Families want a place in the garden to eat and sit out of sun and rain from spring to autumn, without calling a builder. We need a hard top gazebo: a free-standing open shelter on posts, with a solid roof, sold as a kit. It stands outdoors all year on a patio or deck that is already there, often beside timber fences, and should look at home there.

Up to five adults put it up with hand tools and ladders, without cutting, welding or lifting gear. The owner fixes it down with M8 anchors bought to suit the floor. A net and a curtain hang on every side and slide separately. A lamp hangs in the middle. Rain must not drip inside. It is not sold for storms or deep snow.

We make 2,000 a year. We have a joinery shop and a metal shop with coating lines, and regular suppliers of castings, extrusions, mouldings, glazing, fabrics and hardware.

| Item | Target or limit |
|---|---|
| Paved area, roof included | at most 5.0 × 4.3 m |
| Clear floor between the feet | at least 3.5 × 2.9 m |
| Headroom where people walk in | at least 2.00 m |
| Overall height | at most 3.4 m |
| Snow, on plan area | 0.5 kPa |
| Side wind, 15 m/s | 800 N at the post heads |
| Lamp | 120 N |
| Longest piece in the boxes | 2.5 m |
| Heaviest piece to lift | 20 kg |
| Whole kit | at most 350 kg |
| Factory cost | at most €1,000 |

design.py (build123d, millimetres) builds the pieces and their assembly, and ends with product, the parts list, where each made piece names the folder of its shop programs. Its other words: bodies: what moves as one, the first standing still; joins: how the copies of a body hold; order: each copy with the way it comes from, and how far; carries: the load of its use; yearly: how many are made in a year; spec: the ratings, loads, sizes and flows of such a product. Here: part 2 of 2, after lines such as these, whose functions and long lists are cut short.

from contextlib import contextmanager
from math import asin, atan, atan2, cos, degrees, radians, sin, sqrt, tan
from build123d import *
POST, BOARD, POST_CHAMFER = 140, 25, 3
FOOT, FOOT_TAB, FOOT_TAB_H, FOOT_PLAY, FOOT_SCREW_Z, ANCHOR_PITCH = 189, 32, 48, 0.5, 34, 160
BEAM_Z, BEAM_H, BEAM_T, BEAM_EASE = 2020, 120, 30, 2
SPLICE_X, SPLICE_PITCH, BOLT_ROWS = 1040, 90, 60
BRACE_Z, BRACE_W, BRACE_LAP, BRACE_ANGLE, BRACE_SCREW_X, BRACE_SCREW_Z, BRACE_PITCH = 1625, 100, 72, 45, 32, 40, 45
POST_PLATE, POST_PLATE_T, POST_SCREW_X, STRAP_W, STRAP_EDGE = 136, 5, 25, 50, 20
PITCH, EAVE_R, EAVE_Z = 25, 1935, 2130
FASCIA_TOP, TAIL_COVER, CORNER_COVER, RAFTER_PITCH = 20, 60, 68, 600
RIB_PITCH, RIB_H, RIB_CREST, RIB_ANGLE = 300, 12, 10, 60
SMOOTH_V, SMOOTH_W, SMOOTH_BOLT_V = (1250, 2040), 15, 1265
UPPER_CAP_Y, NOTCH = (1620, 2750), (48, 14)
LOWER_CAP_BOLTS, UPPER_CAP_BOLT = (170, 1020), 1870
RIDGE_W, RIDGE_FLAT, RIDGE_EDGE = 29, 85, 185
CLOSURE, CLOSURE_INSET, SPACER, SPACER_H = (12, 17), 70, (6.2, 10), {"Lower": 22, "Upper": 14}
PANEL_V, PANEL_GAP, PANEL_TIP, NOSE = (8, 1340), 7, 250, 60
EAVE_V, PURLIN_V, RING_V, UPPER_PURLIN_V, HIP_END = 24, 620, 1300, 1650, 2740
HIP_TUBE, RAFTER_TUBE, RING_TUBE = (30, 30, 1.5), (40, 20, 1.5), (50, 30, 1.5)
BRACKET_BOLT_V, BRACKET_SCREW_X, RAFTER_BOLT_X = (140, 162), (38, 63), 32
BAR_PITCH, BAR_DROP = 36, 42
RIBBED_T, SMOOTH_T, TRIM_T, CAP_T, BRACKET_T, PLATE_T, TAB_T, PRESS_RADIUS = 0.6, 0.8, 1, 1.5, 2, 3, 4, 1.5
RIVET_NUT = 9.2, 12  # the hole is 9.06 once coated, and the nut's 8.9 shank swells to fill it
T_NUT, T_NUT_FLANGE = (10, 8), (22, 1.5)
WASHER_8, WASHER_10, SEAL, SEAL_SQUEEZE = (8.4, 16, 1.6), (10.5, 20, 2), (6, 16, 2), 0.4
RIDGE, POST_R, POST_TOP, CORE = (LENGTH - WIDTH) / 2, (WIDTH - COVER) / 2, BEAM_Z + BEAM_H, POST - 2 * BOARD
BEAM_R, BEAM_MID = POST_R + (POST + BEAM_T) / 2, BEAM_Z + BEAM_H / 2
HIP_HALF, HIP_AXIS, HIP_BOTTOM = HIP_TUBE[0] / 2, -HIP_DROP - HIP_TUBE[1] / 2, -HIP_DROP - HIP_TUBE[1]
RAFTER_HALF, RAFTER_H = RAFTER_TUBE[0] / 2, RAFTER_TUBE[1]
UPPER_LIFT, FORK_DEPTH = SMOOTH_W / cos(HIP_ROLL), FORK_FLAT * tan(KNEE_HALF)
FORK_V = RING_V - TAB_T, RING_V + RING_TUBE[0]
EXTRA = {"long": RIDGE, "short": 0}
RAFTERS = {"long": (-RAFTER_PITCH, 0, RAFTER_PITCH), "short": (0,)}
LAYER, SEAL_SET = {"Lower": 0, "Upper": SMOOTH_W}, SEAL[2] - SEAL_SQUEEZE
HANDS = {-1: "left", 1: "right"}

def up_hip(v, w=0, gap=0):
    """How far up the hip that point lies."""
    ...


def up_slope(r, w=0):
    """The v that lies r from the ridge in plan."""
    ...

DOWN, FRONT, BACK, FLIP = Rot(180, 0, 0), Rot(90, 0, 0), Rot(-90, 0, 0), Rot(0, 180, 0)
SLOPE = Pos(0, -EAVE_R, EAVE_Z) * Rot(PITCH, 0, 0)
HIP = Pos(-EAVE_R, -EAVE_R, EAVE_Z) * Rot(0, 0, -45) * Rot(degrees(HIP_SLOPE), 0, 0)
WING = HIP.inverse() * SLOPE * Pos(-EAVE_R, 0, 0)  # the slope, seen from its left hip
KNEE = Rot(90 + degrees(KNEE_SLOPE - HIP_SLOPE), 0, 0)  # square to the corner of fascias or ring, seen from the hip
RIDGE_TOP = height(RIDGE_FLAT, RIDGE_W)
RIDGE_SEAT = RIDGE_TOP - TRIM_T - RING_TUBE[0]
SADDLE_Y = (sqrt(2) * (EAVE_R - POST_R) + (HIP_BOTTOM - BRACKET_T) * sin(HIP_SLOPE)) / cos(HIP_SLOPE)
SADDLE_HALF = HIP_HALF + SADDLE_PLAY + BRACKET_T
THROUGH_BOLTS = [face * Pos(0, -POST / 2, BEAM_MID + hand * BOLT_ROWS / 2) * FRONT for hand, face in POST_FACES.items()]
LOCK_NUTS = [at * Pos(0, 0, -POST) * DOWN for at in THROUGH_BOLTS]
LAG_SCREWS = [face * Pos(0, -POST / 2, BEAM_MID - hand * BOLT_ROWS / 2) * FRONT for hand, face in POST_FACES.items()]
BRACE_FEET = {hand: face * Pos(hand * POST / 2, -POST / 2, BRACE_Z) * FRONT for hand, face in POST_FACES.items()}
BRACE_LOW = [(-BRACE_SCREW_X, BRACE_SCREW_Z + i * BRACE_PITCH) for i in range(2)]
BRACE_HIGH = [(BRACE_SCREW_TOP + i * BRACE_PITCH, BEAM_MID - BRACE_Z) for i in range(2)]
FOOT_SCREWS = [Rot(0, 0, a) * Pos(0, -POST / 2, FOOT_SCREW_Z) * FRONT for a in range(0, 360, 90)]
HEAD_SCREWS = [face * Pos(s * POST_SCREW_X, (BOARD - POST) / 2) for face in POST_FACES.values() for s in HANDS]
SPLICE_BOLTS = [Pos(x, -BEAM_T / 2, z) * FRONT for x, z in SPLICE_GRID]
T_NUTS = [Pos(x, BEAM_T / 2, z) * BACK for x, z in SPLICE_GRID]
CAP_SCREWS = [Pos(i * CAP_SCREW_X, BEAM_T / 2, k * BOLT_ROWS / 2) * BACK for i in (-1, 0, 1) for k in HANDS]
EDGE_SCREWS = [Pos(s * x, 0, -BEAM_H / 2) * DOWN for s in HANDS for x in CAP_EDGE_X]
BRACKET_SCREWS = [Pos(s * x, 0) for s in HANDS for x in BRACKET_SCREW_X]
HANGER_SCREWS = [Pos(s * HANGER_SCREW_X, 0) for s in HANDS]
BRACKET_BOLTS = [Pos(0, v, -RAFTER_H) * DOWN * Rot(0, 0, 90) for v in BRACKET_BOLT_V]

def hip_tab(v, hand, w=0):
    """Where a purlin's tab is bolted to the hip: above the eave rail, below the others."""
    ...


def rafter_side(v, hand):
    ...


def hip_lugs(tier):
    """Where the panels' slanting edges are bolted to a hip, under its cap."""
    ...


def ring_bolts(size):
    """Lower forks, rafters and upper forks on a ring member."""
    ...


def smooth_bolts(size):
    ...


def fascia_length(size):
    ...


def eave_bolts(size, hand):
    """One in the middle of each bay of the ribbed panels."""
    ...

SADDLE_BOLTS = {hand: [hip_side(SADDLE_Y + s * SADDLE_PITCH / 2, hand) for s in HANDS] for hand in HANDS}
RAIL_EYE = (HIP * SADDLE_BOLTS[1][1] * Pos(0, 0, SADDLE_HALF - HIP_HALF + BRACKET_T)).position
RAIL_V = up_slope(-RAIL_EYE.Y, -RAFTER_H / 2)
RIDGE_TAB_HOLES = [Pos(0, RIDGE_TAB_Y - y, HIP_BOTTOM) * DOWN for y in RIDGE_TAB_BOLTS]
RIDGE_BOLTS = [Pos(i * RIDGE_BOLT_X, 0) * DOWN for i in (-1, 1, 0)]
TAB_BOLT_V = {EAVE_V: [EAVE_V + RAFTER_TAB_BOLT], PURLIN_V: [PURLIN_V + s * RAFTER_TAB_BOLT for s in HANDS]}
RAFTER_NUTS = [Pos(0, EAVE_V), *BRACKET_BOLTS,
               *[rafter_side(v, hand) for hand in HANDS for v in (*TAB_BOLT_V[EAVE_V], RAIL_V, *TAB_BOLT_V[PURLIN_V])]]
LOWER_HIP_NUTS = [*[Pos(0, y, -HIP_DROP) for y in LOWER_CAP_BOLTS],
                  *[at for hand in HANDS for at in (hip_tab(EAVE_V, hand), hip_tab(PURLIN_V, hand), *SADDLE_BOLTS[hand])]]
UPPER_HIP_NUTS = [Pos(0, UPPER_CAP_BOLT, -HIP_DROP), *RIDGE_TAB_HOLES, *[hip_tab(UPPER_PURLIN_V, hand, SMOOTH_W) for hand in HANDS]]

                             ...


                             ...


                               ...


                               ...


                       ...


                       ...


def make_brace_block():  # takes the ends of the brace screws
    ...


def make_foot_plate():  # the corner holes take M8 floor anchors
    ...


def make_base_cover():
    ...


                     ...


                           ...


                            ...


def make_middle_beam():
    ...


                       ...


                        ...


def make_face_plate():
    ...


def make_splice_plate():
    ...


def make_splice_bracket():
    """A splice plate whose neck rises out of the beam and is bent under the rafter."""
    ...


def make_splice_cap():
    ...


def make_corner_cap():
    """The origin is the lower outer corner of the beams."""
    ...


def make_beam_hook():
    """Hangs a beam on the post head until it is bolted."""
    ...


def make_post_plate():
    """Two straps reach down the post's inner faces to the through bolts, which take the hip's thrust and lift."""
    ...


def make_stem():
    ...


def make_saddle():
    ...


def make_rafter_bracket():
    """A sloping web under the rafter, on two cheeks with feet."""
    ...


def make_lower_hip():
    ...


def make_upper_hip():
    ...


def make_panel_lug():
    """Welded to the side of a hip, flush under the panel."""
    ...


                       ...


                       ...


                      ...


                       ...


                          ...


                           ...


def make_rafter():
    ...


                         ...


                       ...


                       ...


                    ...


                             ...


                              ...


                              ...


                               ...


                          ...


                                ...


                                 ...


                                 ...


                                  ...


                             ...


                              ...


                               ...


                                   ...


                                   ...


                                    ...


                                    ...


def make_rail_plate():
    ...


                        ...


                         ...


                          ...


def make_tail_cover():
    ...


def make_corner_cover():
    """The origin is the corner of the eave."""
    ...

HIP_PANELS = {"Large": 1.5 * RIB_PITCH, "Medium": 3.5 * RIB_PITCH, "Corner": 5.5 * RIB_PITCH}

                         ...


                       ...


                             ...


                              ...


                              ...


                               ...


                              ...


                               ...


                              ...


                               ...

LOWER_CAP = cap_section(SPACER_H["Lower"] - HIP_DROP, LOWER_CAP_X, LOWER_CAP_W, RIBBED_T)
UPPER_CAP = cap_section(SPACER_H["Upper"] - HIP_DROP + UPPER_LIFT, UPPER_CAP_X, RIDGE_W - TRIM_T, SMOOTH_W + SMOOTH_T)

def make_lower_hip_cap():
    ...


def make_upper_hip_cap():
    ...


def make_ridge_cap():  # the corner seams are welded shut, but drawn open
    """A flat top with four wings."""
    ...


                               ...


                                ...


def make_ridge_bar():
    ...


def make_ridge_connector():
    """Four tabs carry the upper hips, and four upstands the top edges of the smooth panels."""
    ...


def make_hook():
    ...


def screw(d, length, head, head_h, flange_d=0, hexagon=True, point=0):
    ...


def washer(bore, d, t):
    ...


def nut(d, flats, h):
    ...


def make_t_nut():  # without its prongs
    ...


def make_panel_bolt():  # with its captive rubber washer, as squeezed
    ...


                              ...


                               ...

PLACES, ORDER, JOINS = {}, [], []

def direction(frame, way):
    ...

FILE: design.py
def put(piece, frame, place=Location(), way=(0, 0, 1), travel=60, **joins):
    """Brings a copy to its place in a frame, from a way in that frame, and joins it to other copies."""
    PLACES.setdefault(piece, []).append(frame * place)
    name = f"{piece}-{len(PLACES[piece])}"
    ORDER.append({"put": [name], "from": direction(frame, way), "travel": travel})
    JOINS.extend([name, other, kind] for kind, others in joins.items() for other in others)
    return name

@contextmanager
def aside(frame, way=(0, 0, 1), travel=100):
    """What is put meanwhile is built aside, then brought as one."""
    first = len(ORDER)
    yield
    name = ORDER[first]["put"][0] + " unit"
    ORDER[first:] = [{"group": name, "steps": ORDER[first:]}, {"put": ["@" + name], "from": direction(frame, way), "travel": travel}]


def fasten(piece, frame, places, grip=0, travel=40, **joins):
    for at in places:
        put(piece, frame * at, Pos(0, 0, grip), travel=travel, **joins)


def set_nuts(host, frame, places):
    fasten("Rivet nut", frame, places, travel=15, crimp=[host])  # upset behind the wall after coating


def finish_hip(rafter, frame, tier, nuts):
    lugs = {put("Panel lug", frame * at, way=(1, 0, 0), weld=[rafter]): at for at in hip_lugs(tier)}
    set_nuts(rafter, frame, nuts)
    for lug, at in lugs.items():
        set_nuts(lug, frame, [at])


def build_post(post):
    with aside(post):
        wide = put("Wide board outer", post)
        blocks = [put(name, post, way=(1, 0, 0), glue=[wide]) for name in ("Head block", "Foot block", "Brace block")]
        narrow = [put(f"Narrow board {side}", post, way=(1, 0, 0), travel=POST, glue=[wide, *blocks]) for side in ("outer", "inner")]
        put("Wide board inner", post, way=(1, 0, 0), glue=narrow + blocks)
        foot = put("Foot plate", post, way=(0, 0, -1))
        fasten("Bracket screw", post, FOOT_SCREWS, FOOT_PLAY + PLATE_T)  # they draw the tabs onto the wood
    put("Base cover", post, Pos(0, 0, PLATE_T), travel=POST_TOP + 10, rests=[foot])


def build_beam(side, size):
    line = side * Pos(0, -BEAM_R, BEAM_MID)
    splices = [line * Pos(s * SPLICE_X, 0) for s in HANDS] if size == "long" else [line]
    with aside(side, travel=200):  # lowered, so that its hooks drop into the post plates
        inner = put("Middle beam", line) if size == "long" else put("Side beam right", line, FLIP)
        for splice, way in zip(splices, (Location(), FLIP)):
            fasten("T-nut", splice, T_NUTS, press=[inner])  # hammered in, and held by its prongs
            put("Splice plate" if size == "long" else "Splice bracket", splice, FRONT, (0, -1, 0), 100)
            put("End beam" if size == "long" else "Side beam left", splice, way, (0, -1, 0))
            put("Face plate", splice * Pos(0, -BEAM_T / 2) * FRONT)
            fasten("Splice bolt", splice, SPLICE_BOLTS, CAP_T)
            put("Splice cap", splice, way=(0, 1, -1))
            fasten("Cap screw", splice, CAP_SCREWS + EDGE_SCREWS, CAP_T)
        for s in HANDS:
            head = line * Pos(s * (EXTRA[size] + POST_R), 0, BEAM_H / 2)
            put("Beam hook", head)
            fasten("Cap screw", head, HANGER_SCREWS, PLATE_T)


def build_head(corner, post):
    top = post * Pos(0, 0, POST_TOP)
    with aside(top, travel=150):
        stem = put("Stem", top, Pos(0, 0, POST_PLATE_T) * Rot(0, 0, -45))
        put("Post plate", top, way=(0, 0, -1), weld=[stem])
        put("Saddle", corner * HIP, Pos(0, SADDLE_Y), weld=[stem])
    fasten("Bracket screw", top, HEAD_SCREWS, POST_PLATE_T)


def build_corner(corner, post):
    put("Corner cap", post, Pos(-POST / 2 - BEAM_T, -POST / 2 - BEAM_T, BEAM_Z), (-1, -1, 0), 100)
    fasten("Post washer", post, THROUGH_BOLTS + LAG_SCREWS, BEAM_T + CAP_T)
    fasten("Through bolt", post, THROUGH_BOLTS, BEAM_T + CAP_T + WASHER_10[2], 210)
    fasten("Lag screw", post, LAG_SCREWS, BEAM_T + CAP_T + WASHER_10[2], 90)
    fasten("Post washer", post, LOCK_NUTS, POST_PLATE_T)
    fasten("Lock nut", post, LOCK_NUTS, POST_PLATE_T + WASHER_10[2])
    for hand, foot in BRACE_FEET.items():
        put(f"Brace {HANDS[-hand]}", post * foot, Rot(0, 0, hand * BRACE_ANGLE), (hand, -2, 0), 250)
        screws = [Pos(hand * x, y) for x, y in BRACE_LOW]
        bolts = [Pos(hand * x, y) for x, y in BRACE_HIGH]
        nuts = [at * DOWN for at in bolts]
        fasten("Brace washer", post * foot, screws, BEAM_T / 2)
        fasten("Brace screw", post * foot, screws, BEAM_T / 2 + WASHER_8[2], 70)
        fasten("Post washer", post * foot, bolts, BEAM_T)
        fasten("Brace bolt", post * foot, bolts, BEAM_T + WASHER_10[2], 75)
        fasten("Post washer", post * foot, nuts, BEAM_T / 2)
        fasten("Lock nut", post * foot, nuts, BEAM_T / 2 + WASHER_10[2])
    with aside(corner):
        rafter = put("Lower hip", corner * HIP)
        put("Lower fork", corner * HIP * Pos(0, up_hip(FORK_V[0])) * KNEE, way=(0, 0, -1), weld=[rafter])
        put("Corner cover", corner * HIP, WING, (0, -1, 0), weld=[rafter])
        finish_hip(rafter, corner * HIP, "Lower", LOWER_HIP_NUTS)
    fasten("Frame bolt", corner * HIP, [SADDLE_BOLTS[hand][0] for hand in HANDS], SADDLE_HALF - HIP_HALF, 20)


def build_ring(side, size):
    frame = side * SLOPE * Pos(0, RING_V)
    with aside(frame):
        member = put(f"Ring {size}", frame)
        lip = put(f"Ring lip {size}", frame, weld=[member])  # stitched, 50 in 100
        set_nuts(member, frame, sum(ring_bolts(size), []))
        set_nuts(lip, frame, smooth_bolts(size))
    fasten("Frame bolt", frame, ring_bolts(size)[0], TAB_T, 20)

def build_rafter(side, size, x):
    frame, seat = side * SLOPE * Pos(x, 0), side * Pos(x, -BEAM_R, POST_TOP)
    if size == "long":
        put("Rafter bracket", seat)
        fasten("Bracket screw", seat, BRACKET_SCREWS, BRACKET_T)
    with aside(frame, (0, -1, 0.05), 300):
        rafter = put("Rafter", frame)
        put("Rafter plate", frame * Pos(0, RING_V - TAB_T, -RING_TUBE[1] / 2) * BACK, weld=[rafter])
        put("Tail cover", frame, way=(0, -1, 0), weld=[rafter])
        set_nuts(rafter, frame, RAFTER_NUTS)
    fasten("Frame bolt", frame, [Pos(s * RAFTER_BOLT_X, RING_V, -RING_TUBE[1] / 2) * FRONT for s in HANDS], TAB_T, 20)
    fasten("Frame bolt", frame, BRACKET_BOLTS, BRACKET_T if size == "long" else PLATE_T, 20)


def build_netting_rail(side, size, hand, hip_frame):
    eyes = [side * SLOPE * rafter_side(RAIL_V, hand), hip_frame * SADDLE_BOLTS[-hand][1] * Pos(0, 0, SADDLE_HALF - HIP_HALF)]
    upright = [Plane(eye.position, Vector(0, 0, 1).cross(Plane(eye).z_dir), Plane(eye).z_dir).location for eye in eyes]
    with aside(side, travel=150):
        plate = put("Rail plate", upright[0])
        bars = [put(f"Netting bar {size} {name}", side * Pos(hand * (RAFTER_HALF + BRACKET_T), RAIL_EYE.Y - s * BAR_PITCH / 2, RAIL_EYE.Z - BAR_DROP),
                    FLIP if hand < 0 else Location(), (hand, 0, 0), weld=[plate]) for s, name in ((1, "outer"), (-1, "inner"))]
        put("Rail plate", upright[1], way=(0, 0, -1), weld=bars)
    fasten("Frame bolt", Location(), eyes, BRACKET_T, 20)


def build_purlin(piece, frame, tabs, eave=None):
    with aside(frame):
        member = put(piece, frame)
        for name, at, _ in tabs:
            put(name, at, way=(0, 0, -1), weld=[member])
        if eave:
            size, hand = eave
            put(f"Fascia {size}", frame, Pos(hand * fascia_length(size) / 2, -EAVE_V, RAFTER_H / 2), (0, -1, -1),
                weld=[member])  # stitched, 20 in 150
            set_nuts(member, frame, eave_bolts(size, hand))
    fasten("Frame bolt", Location(), [at for _, _, bolts in tabs for at in bolts], TAB_T, 17)


def on_hip(at):
    return "Hip tab", at, [at]

def build_purlins(side, size, hips):
    slope = side * SLOPE
    for v, kind in ((PURLIN_V, "Purlin"), (EAVE_V, "Eave rail")):
        def on_rafter(x, hand):
            """A purlin has a bolt on each side, so that it can't swivel; an eave rail has one, and its fascia lies on the tail cover."""
            seat, *bolts = (slope * Pos(x, 0) * rafter_side(at, hand) for at in (v, *TAB_BOLT_V[v]))
            return ("Rafter tab", bolts[0], bolts) if v == EAVE_V else ("Purlin tab", seat, bolts)
        spans = [(f"{kind} middle", "middle", x, 1, on_rafter(x + RAFTER_PITCH, -1)) for x in RAFTERS[size][:-1]]
        spans += [(f"{kind} {size} {word}", size, hand * RAFTERS[size][-1], hand, on_hip(hips[hand] * hip_tab(v, -hand)))
                  for hand, word in HANDS.items()]
        for piece, span, x, hand, far in spans:
            build_purlin(piece, slope * Pos(x + hand * (RAFTER_HALF + TAB_T), v, -RAFTER_H / 2), [on_rafter(x, hand), far],
                         (span, hand) if v == EAVE_V else None)


def slide_under(frame, top, back, angle):
    """What was put last is lowered at a tilt, slid up under the upper roof, and laid down."""
    ORDER[-1] = {"put": ORDER[-1]["put"], "path": [direction(frame, (0, -back, back * tan(radians(angle)))), direction(frame, (0, 0, 100))],
                 "turn": {"at": (frame * Pos(0, top)).position, "axis": direction(frame, (-1, 0, 0)), "angle": angle}}


def lay_panels(side, size):
    """From left to right, each lapping over the last."""
    eave, narrow = side * SLOPE * Pos(0, PANEL_V[0]), EXTRA[size] - RIDGE - RIB_PITCH / 2
    left, right = ([(f"{kind} panel {word}", hand * (EXTRA[size] + x)) for kind, x in HIP_PANELS.items()] for hand, word in HANDS.items())
    middle = [("Wide panel", narrow - 2 * RIB_PITCH)] * (size == "long") + [("Narrow panel", narrow), ("Wide panel", narrow + RIB_PITCH)]
    for piece, x in left[::-1] + middle + right:
        put(piece, eave, Pos(x, 0))
        if piece.startswith(("Narrow", "Wide", "Large")):
            slide_under(eave, PANEL_V[1] - PANEL_V[0], 110, 0.95)
    bays = int((EXTRA[size] + EAVE_R) // RIB_PITCH)
    fasten("Panel bolt", side * SLOPE, [Pos(i * RIB_PITCH, EAVE_V) for i in range(-bays, bays + 1)], RIBBED_T + SEAL_SET, 20)


def lay_cap(tier, frame, section, ys):
    """The bolts squeeze their washers against the cap, which a spacer carries on the hip."""
    crest = [Pos(0, y, section[2][1] + RIBBED_T / 2) for y in ys]
    with aside(frame):  # the spacers are bonded under the cap in the factory, after painting
        cap = put(f"{tier} hip cap", frame)
        fasten(f"{tier} cap spacer", frame, [at * DOWN for at in crest], RIBBED_T, glue=[cap])
    if tier == "Lower":
        slide_under(frame, UPPER_CAP_Y[0] + NOSE, NOSE + 10, 2.5)
    fasten("Sealing washer", frame, crest)
    fasten(f"{tier} cap bolt", frame, crest, SEAL_SET, 50)


def build():
    sides = [(Location(), "long"), (Pos(RIDGE, 0) * Rot(0, 0, 90), "short"), (Rot(0, 0, 180), "long"), (Pos(-RIDGE, 0) * Rot(0, 0, 270), "short")]
    corners = [side * Pos(-EXTRA[size], 0) for side, size in sides]
    posts, seat = [corner * Pos(-POST_R, -POST_R) for corner in corners], Pos(0, 0, RIDGE_SEAT)
    hips = [{-1: corners[i] * HIP, 1: corners[(i + 1) % 4] * HIP} for i in range(4)]
    for corner, post in zip(corners, posts):
        build_post(post)
        build_head(corner, post)
    for side, size in sides:
        build_beam(side, size)
    for corner, post in zip(corners, posts):
        build_corner(corner, post)
    for side, size in sides:
        build_ring(side, size)
    for (side, size), ends in zip(sides, hips):
        build_rafter(side, size, 0)
        for hand in HANDS:
            build_netting_rail(side, size, hand, ends[hand])
        for x in filter(None, RAFTERS[size]):
            build_rafter(side, size, x)
        build_purlins(side, size, ends)
    upper = [corner * HIP * Pos(0, 0, UPPER_LIFT) for corner in corners]
    forks = [side * SLOPE * Pos(0, RING_V) * at for side, size in sides for at in ring_bolts(size)[2]]
    for i, (corner, frame) in enumerate(zip(corners, upper)):
        with aside(corner):
            rafter = put("Upper hip", frame)
            put("Upper fork", corner * HIP * Pos(0, up_hip(FORK_V[1])) * KNEE, weld=[rafter])
            finish_hip(rafter, frame, "Upper", UPPER_HIP_NUTS)
        fasten("Frame bolt", Location(), [forks[4 * i + k] for k in range(-2, 2)], TAB_T, 20)
    put("Ridge connector", seat, way=(0, 0, -1), travel=200)
    for frame in upper:
        fasten("Frame bolt", frame, RIDGE_TAB_HOLES, BRACKET_T, 20)
    for (side, size), ends in zip(sides, hips):
        build_purlin(f"Upper purlin {size}", side * SLOPE * Pos(0, UPPER_PURLIN_V, SMOOTH_W - RAFTER_H / 2),
                     [on_hip(ends[hand] * Pos(0, 0, UPPER_LIFT) * hip_tab(UPPER_PURLIN_V, -hand, SMOOTH_W)) for hand in HANDS])
    for side, size in sides:  # the upper roof is closed first, from ladders in the open bays
        put(f"Smooth panel {size}", side * SLOPE * Pos(0, RING_V))
        fasten("Panel bolt", side * SLOPE * Pos(0, RING_V), smooth_bolts(size), SMOOTH_T + SEAL_SET, 20)
    for corner, frame in zip(corners, upper):
        fasten("Frame bolt", frame, hip_lugs("Upper"), SMOOTH_T, 20)
        lay_cap("Upper", corner * HIP, UPPER_CAP, [UPPER_CAP_BOLT])
    with aside(seat):
        bar = put("Ridge bar", seat)
        cap = put("Ridge cap", Pos(0, 0, RIDGE_TOP), weld=[bar])  # stitched
        set_nuts(bar, seat, RIDGE_BOLTS)
        for side, size in sides:
            put(f"Ridge closure {size}", side * SLOPE * Pos(0, up_slope(RIDGE_EDGE, RIDGE_W) + 1, RIDGE_W - TRIM_T), way=(0, 0, -1),
                glue=[cap])  # self-adhesive, stuck on after coating
    fasten("Frame bolt", seat, RIDGE_BOLTS[:2], BRACKET_T, 20)
    with aside(seat, (0, 0, -1)):
        put("Hook", seat, Pos(0, 0, RIVET_NUT[1] + 2))
        put("Hook nut", seat, Pos(0, 0, -BRACKET_T) * DOWN)
    for side, size in sides:
        lay_panels(side, size)
    for corner in corners:
        fasten("Frame bolt", corner * HIP, hip_lugs("Lower"), RIBBED_T, 20)
        lay_cap("Lower", corner * HIP, LOWER_CAP, LOWER_CAP_BOLTS)


build()


def copies(piece, shape):
    return [shape.moved(at) for at in PLACES[piece]]


if __name__ == "__main__":
    assembly = Compound(children=[
        *copies("Wide board outer", make_wide_board_outer()),  # Wide board outer
        *copies("Head block", make_head_block()),  # Head block
        *copies("Foot block", make_foot_block()),  # Foot block
        *copies("Brace block", make_brace_block()),  # Brace block
        *copies("Narrow board outer", make_narrow_board_outer()),  # Narrow board outer
        *copies("Narrow board inner", make_narrow_board_inner()),  # Narrow board inner
        *copies("Wide board inner", make_wide_board_inner()),  # Wide board inner
        *copies("Foot plate", make_foot_plate()),  # Foot plate
        *copies("Base cover", make_base_cover()),  # Base cover
        *copies("Middle beam", make_middle_beam()),  # Middle beam
        *copies("Splice plate", make_splice_plate()),  # Splice plate
        *copies("End beam", make_end_beam()),  # End beam
        *copies("Face plate", make_face_plate()),  # Face plate
        *copies("Splice cap", make_splice_cap()),  # Splice cap
        *copies("Beam hook", make_beam_hook()),  # Beam hook
        *copies("Side beam right", make_side_beam_right()),  # Side beam right
        *copies("Splice bracket", make_splice_bracket()),  # Splice bracket
        *copies("Side beam left", make_side_beam_left()),  # Side beam left
        *copies("Corner cap", make_corner_cap()),  # Corner cap
        *copies("Brace left", make_brace_left()),  # Brace left
        *copies("Brace right", make_brace_right()),  # Brace right
        *copies("Stem", make_stem()),  # Stem
        *copies("Post plate", make_post_plate()),  # Post plate
        *copies("Saddle", make_saddle()),  # Saddle
        *copies("Lower hip", make_lower_hip()),  # Lower hip
        *copies("Lower fork", make_lower_fork()),  # Lower fork
        *copies("Corner cover", make_corner_cover()),  # Corner cover
        *copies("Panel lug", make_panel_lug()),  # Panel lug
        *copies("Ring long", make_ring_long()),  # Ring long
        *copies("Ring lip long", make_ring_lip_long()),  # Ring lip long
        *copies("Ring short", make_ring_short()),  # Ring short
        *copies("Ring lip short", make_ring_lip_short()),  # Ring lip short
        *copies("Rafter bracket", make_rafter_bracket()),  # Rafter bracket
        *copies("Rafter", make_rafter()),  # Rafter
        *copies("Rafter plate", make_rafter_plate()),  # Rafter plate
        *copies("Tail cover", make_tail_cover()),  # Tail cover
        *copies("Rail plate", make_rail_plate()),  # Rail plate
        *copies("Netting bar long outer", make_netting_bar_long_outer()),  # Netting bar long outer
        *copies("Netting bar long inner", make_netting_bar_long_inner()),  # Netting bar long inner
        *copies("Purlin middle", make_purlin_middle()),  # Purlin middle
        *copies("Purlin tab", make_purlin_tab()),  # Purlin tab
        *copies("Rafter tab", make_rafter_tab()),  # Rafter tab
        *copies("Purlin long left", make_purlin_long_left()),  # Purlin long left
        *copies("Hip tab", make_hip_tab()),  # Hip tab
        *copies("Purlin long right", make_purlin_long_right()),  # Purlin long right
        *copies("Eave rail middle", make_eave_rail_middle()),  # Eave rail middle
        *copies("Fascia middle", make_fascia_middle()),  # Fascia middle
        *copies("Eave rail long left", make_eave_rail_long_left()),  # Eave rail long left
        *copies("Fascia long", make_fascia_long()),  # Fascia long
        *copies("Eave rail long right", make_eave_rail_long_right()),  # Eave rail long right
        *copies("Netting bar short outer", make_netting_bar_short_outer()),  # Netting bar short outer
        *copies("Netting bar short inner", make_netting_bar_short_inner()),  # Netting bar short inner
        *copies("Purlin short left", make_purlin_short_left()),  # Purlin short left
        *copies("Purlin short right", make_purlin_short_right()),  # Purlin short right
        *copies("Eave rail short left", make_eave_rail_short_left()),  # Eave rail short left
        *copies("Fascia short", make_fascia_short()),  # Fascia short
        *copies("Eave rail short right", make_eave_rail_short_right()),  # Eave rail short right
        *copies("Upper hip", make_upper_hip()),  # Upper hip
        *copies("Upper fork", make_upper_fork()),  # Upper fork
        *copies("Ridge connector", make_ridge_connector()),  # Ridge connector
        *copies("Upper purlin long", make_upper_purlin_long()),  # Upper purlin long
        *copies("Upper purlin short", make_upper_purlin_short()),  # Upper purlin short
        *copies("Narrow panel", make_narrow_panel()),  # Narrow panel
        *copies("Wide panel", make_wide_panel()),  # Wide panel
        *copies("Large panel left", make_large_panel_left()),  # Large panel left
        *copies("Large panel right", make_large_panel_right()),  # Large panel right
        *copies("Medium panel left", make_medium_panel_left()),  # Medium panel left
        *copies("Medium panel right", make_medium_panel_right()),  # Medium panel right
        *copies("Corner panel left", make_corner_panel_left()),  # Corner panel left
        *copies("Corner panel right", make_corner_panel_right()),  # Corner panel right
        *copies("Smooth panel long", make_smooth_panel_long()),  # Smooth panel long
        *copies("Smooth panel short", make_smooth_panel_short()),  # Smooth panel short
        *copies("Lower hip cap", make_lower_hip_cap()),  # Lower hip cap
        *copies("Upper hip cap", make_upper_hip_cap()),  # Upper hip cap
        *copies("Ridge bar", make_ridge_bar()),  # Ridge bar
        *copies("Ridge cap", make_ridge_cap()),  # Ridge cap
        *copies("Ridge closure long", make_ridge_closure_long()),  # Ridge closure long
        *copies("Ridge closure short", make_ridge_closure_short()),  # Ridge closure short
        *copies("Hook", make_hook()),  # Hook
        *copies("Frame bolt", make_flange_bolt(16)),  # Frame bolt
        *copies("Panel bolt", make_panel_bolt()),  # Panel bolt
        *copies("Upper cap bolt", make_flange_bolt(35)),  # Upper cap bolt
        *copies("Lower cap bolt", make_flange_bolt(45)),  # Lower cap bolt
        *copies("Lag screw", screw(9.5, 80, 16, 7.5, point=8)),  # Lag screw
        *copies("Rivet nut", washer(6, RIVET_NUT[0], -RIVET_NUT[1])),  # Rivet nut
        *copies("T-nut", make_t_nut()),  # T-nut
        *copies("Sealing washer", washer(*SEAL)),  # Sealing washer
        *copies("Upper cap spacer", washer(*SPACER, SPACER_H["Upper"])),  # Upper cap spacer
        *copies("Lower cap spacer", washer(*SPACER, SPACER_H["Lower"])),  # Lower cap spacer
        *copies("Splice bolt", screw(8, 30, 14, 4.4, hexagon=False)),  # Splice bolt
        *copies("Through bolt", screw(10, 200, 16, 6.4)),  # Through bolt
        *copies("Lock nut", nut(10, 16, 11.4)),  # Lock nut
        *copies("Hook nut", nut(6, 10, 5.2)),  # Hook nut
        *copies("Post washer", washer(*WASHER_10)),  # Post washer
        *copies("Brace washer", washer(*WASHER_8)),  # Brace washer
        *copies("Brace screw", make_pan_screw(8, 60)),  # Brace screw
        *copies("Brace bolt", screw(10, 65, 16, 6.4)),  # Brace bolt
        *copies("Bracket screw", make_pan_screw(4.8, 38)),  # Bracket screw
        *copies("Cap screw", make_pan_screw(4.8, 25)),  # Cap screw
    ])


def made(material, finish, names):
    return {name: {"folder": name.lower().replace(" ", "_"), "material": material, "finish": finish} for name in PLACES if name.startswith(names)}


def threaded(name, grams, d, pitch, length, male=True):
    return {"bought": name, "material": "steel", "finish": "zinc steel", "grams": grams,
            "threads": [{"male": male, "d": d, "pitch": pitch, "from": [0, 0, 0], "to": [0, 0, -length]}]}


def all_of(*names):
    return [f"{piece}-{i + 1}" for piece in PLACES if piece.startswith(names) for i in range(len(PLACES[piece]))]


ROOF_PAINT = "#5a463a paint"
PIECES = {
    **made("mild steel S235", "black paint", ""),  # all that isn't named below
    **made("cedar", "pine", ("Wide board", "Narrow board", "Head block", "Foot block", "End beam", "Middle beam", "Side beam", "Brace")),
    **made("structural steel S355", "black paint", ("Lower fork", "Upper fork", "Rafter tab", "Purlin tab", "Hip tab")),
    **made("PP", "black plastic", "Base cover"),
    **made("steel DC01", "black paint", ("Fascia", "Tail cover", "Corner cover")),
    **made("steel DC01", ROOF_PAINT, "Ridge cap"),
    **made("galvanised steel DX51D", ROOF_PAINT, ("Narrow panel", "Wide panel", "Large panel", "Medium panel", "Corner panel", "Smooth panel",
                                                  "Lower hip cap", "Upper hip cap")),
    **made("foam", "black rubber", "Ridge closure"),  # closed-cell EPDM
    **made("mild steel S235", "zinc steel", "Hook"),
    "Frame bolt": threaded("flanged hex bolt M6 x 16", 6, 6, 1, 16),
    "Panel bolt": threaded("flanged hex bolt M6 x 12 with captive EPDM sealing washer", 5, 6, 1, 12),
    "Upper cap bolt": threaded("flanged hex bolt M6 x 35, locking patch 8 to 18 from the tip", 10, 6, 1, 35),
    "Lower cap bolt": threaded("flanged hex bolt M6 x 45, locking patch 10 to 20 from the tip", 12, 6, 1, 45),
    "Lag screw": threaded("hex lag screw 9.5 x 80", 45, 9.5, -3.6, 80),
    "Rivet nut": threaded("rivet nut M6, flush head", 3, 6, 1, RIVET_NUT[1], False),  # as set, without its rim and bulge
    "T-nut": threaded("pronged T-nut M8 x 8", 7, 8, 1.25, T_NUT[1] + T_NUT_FLANGE[1], False),
    "Sealing washer": {"bought": "EPDM sealing washer M6", "material": "rubber EPDM", "finish": "black rubber", "grams": 0.4},
    **{f"{tier} cap spacer": {"bought": f"nylon spacer M6, {SPACER[1]} x {h}", "material": "PA6", "finish": "black plastic", "grams": 1}
       for tier, h in SPACER_H.items()},
    "Splice bolt": {"bought": "ISO7380 M8x30", "finish": "zinc steel"},
    "Through bolt": {"bought": "ISO4017 M10x200"},
    "Lock nut": {"bought": "ISO7040 M10"},
    "Hook nut": {"bought": "ISO4032 M6"},
    "Post washer": {"bought": "ISO7089 M10"},
    "Brace washer": {"bought": "ISO7089 M8"},
    "Brace screw": {"bought": "TAPPING 8x60"},
    "Brace bolt": {"bought": "ISO4017 M10x65"},
    "Bracket screw": {"bought": "TAPPING 4.8x38"},
    "Cap screw": {"bought": "TAPPING 4.8x25"},
}

product = {
    "name": "Hard top gazebo 13 x 15 ft",
    "yearly": 2000,
    "pieces": PIECES,
    "bodies": {"frame": []},  # it stands by itself; against wind its owner anchors the foot plates
    "joins": JOINS,
    "order": ORDER,
    "carries": [{"on": all_of("Narrow panel", "Wide panel", "Large panel", "Medium panel", "Corner panel", "Smooth panel"), "newtons": 8700},  # snow, 0.5 kPa
                {"on": all_of("Head block"), "newtons": 800, "way": [0, 1, 0]},  # wind of 15 m/s on the bare frame; it is not built for strong wind
                {"on": ["Hook-1"], "newtons": 120}],
    "spec": {"size": [4490, 3890, 3025]},
}
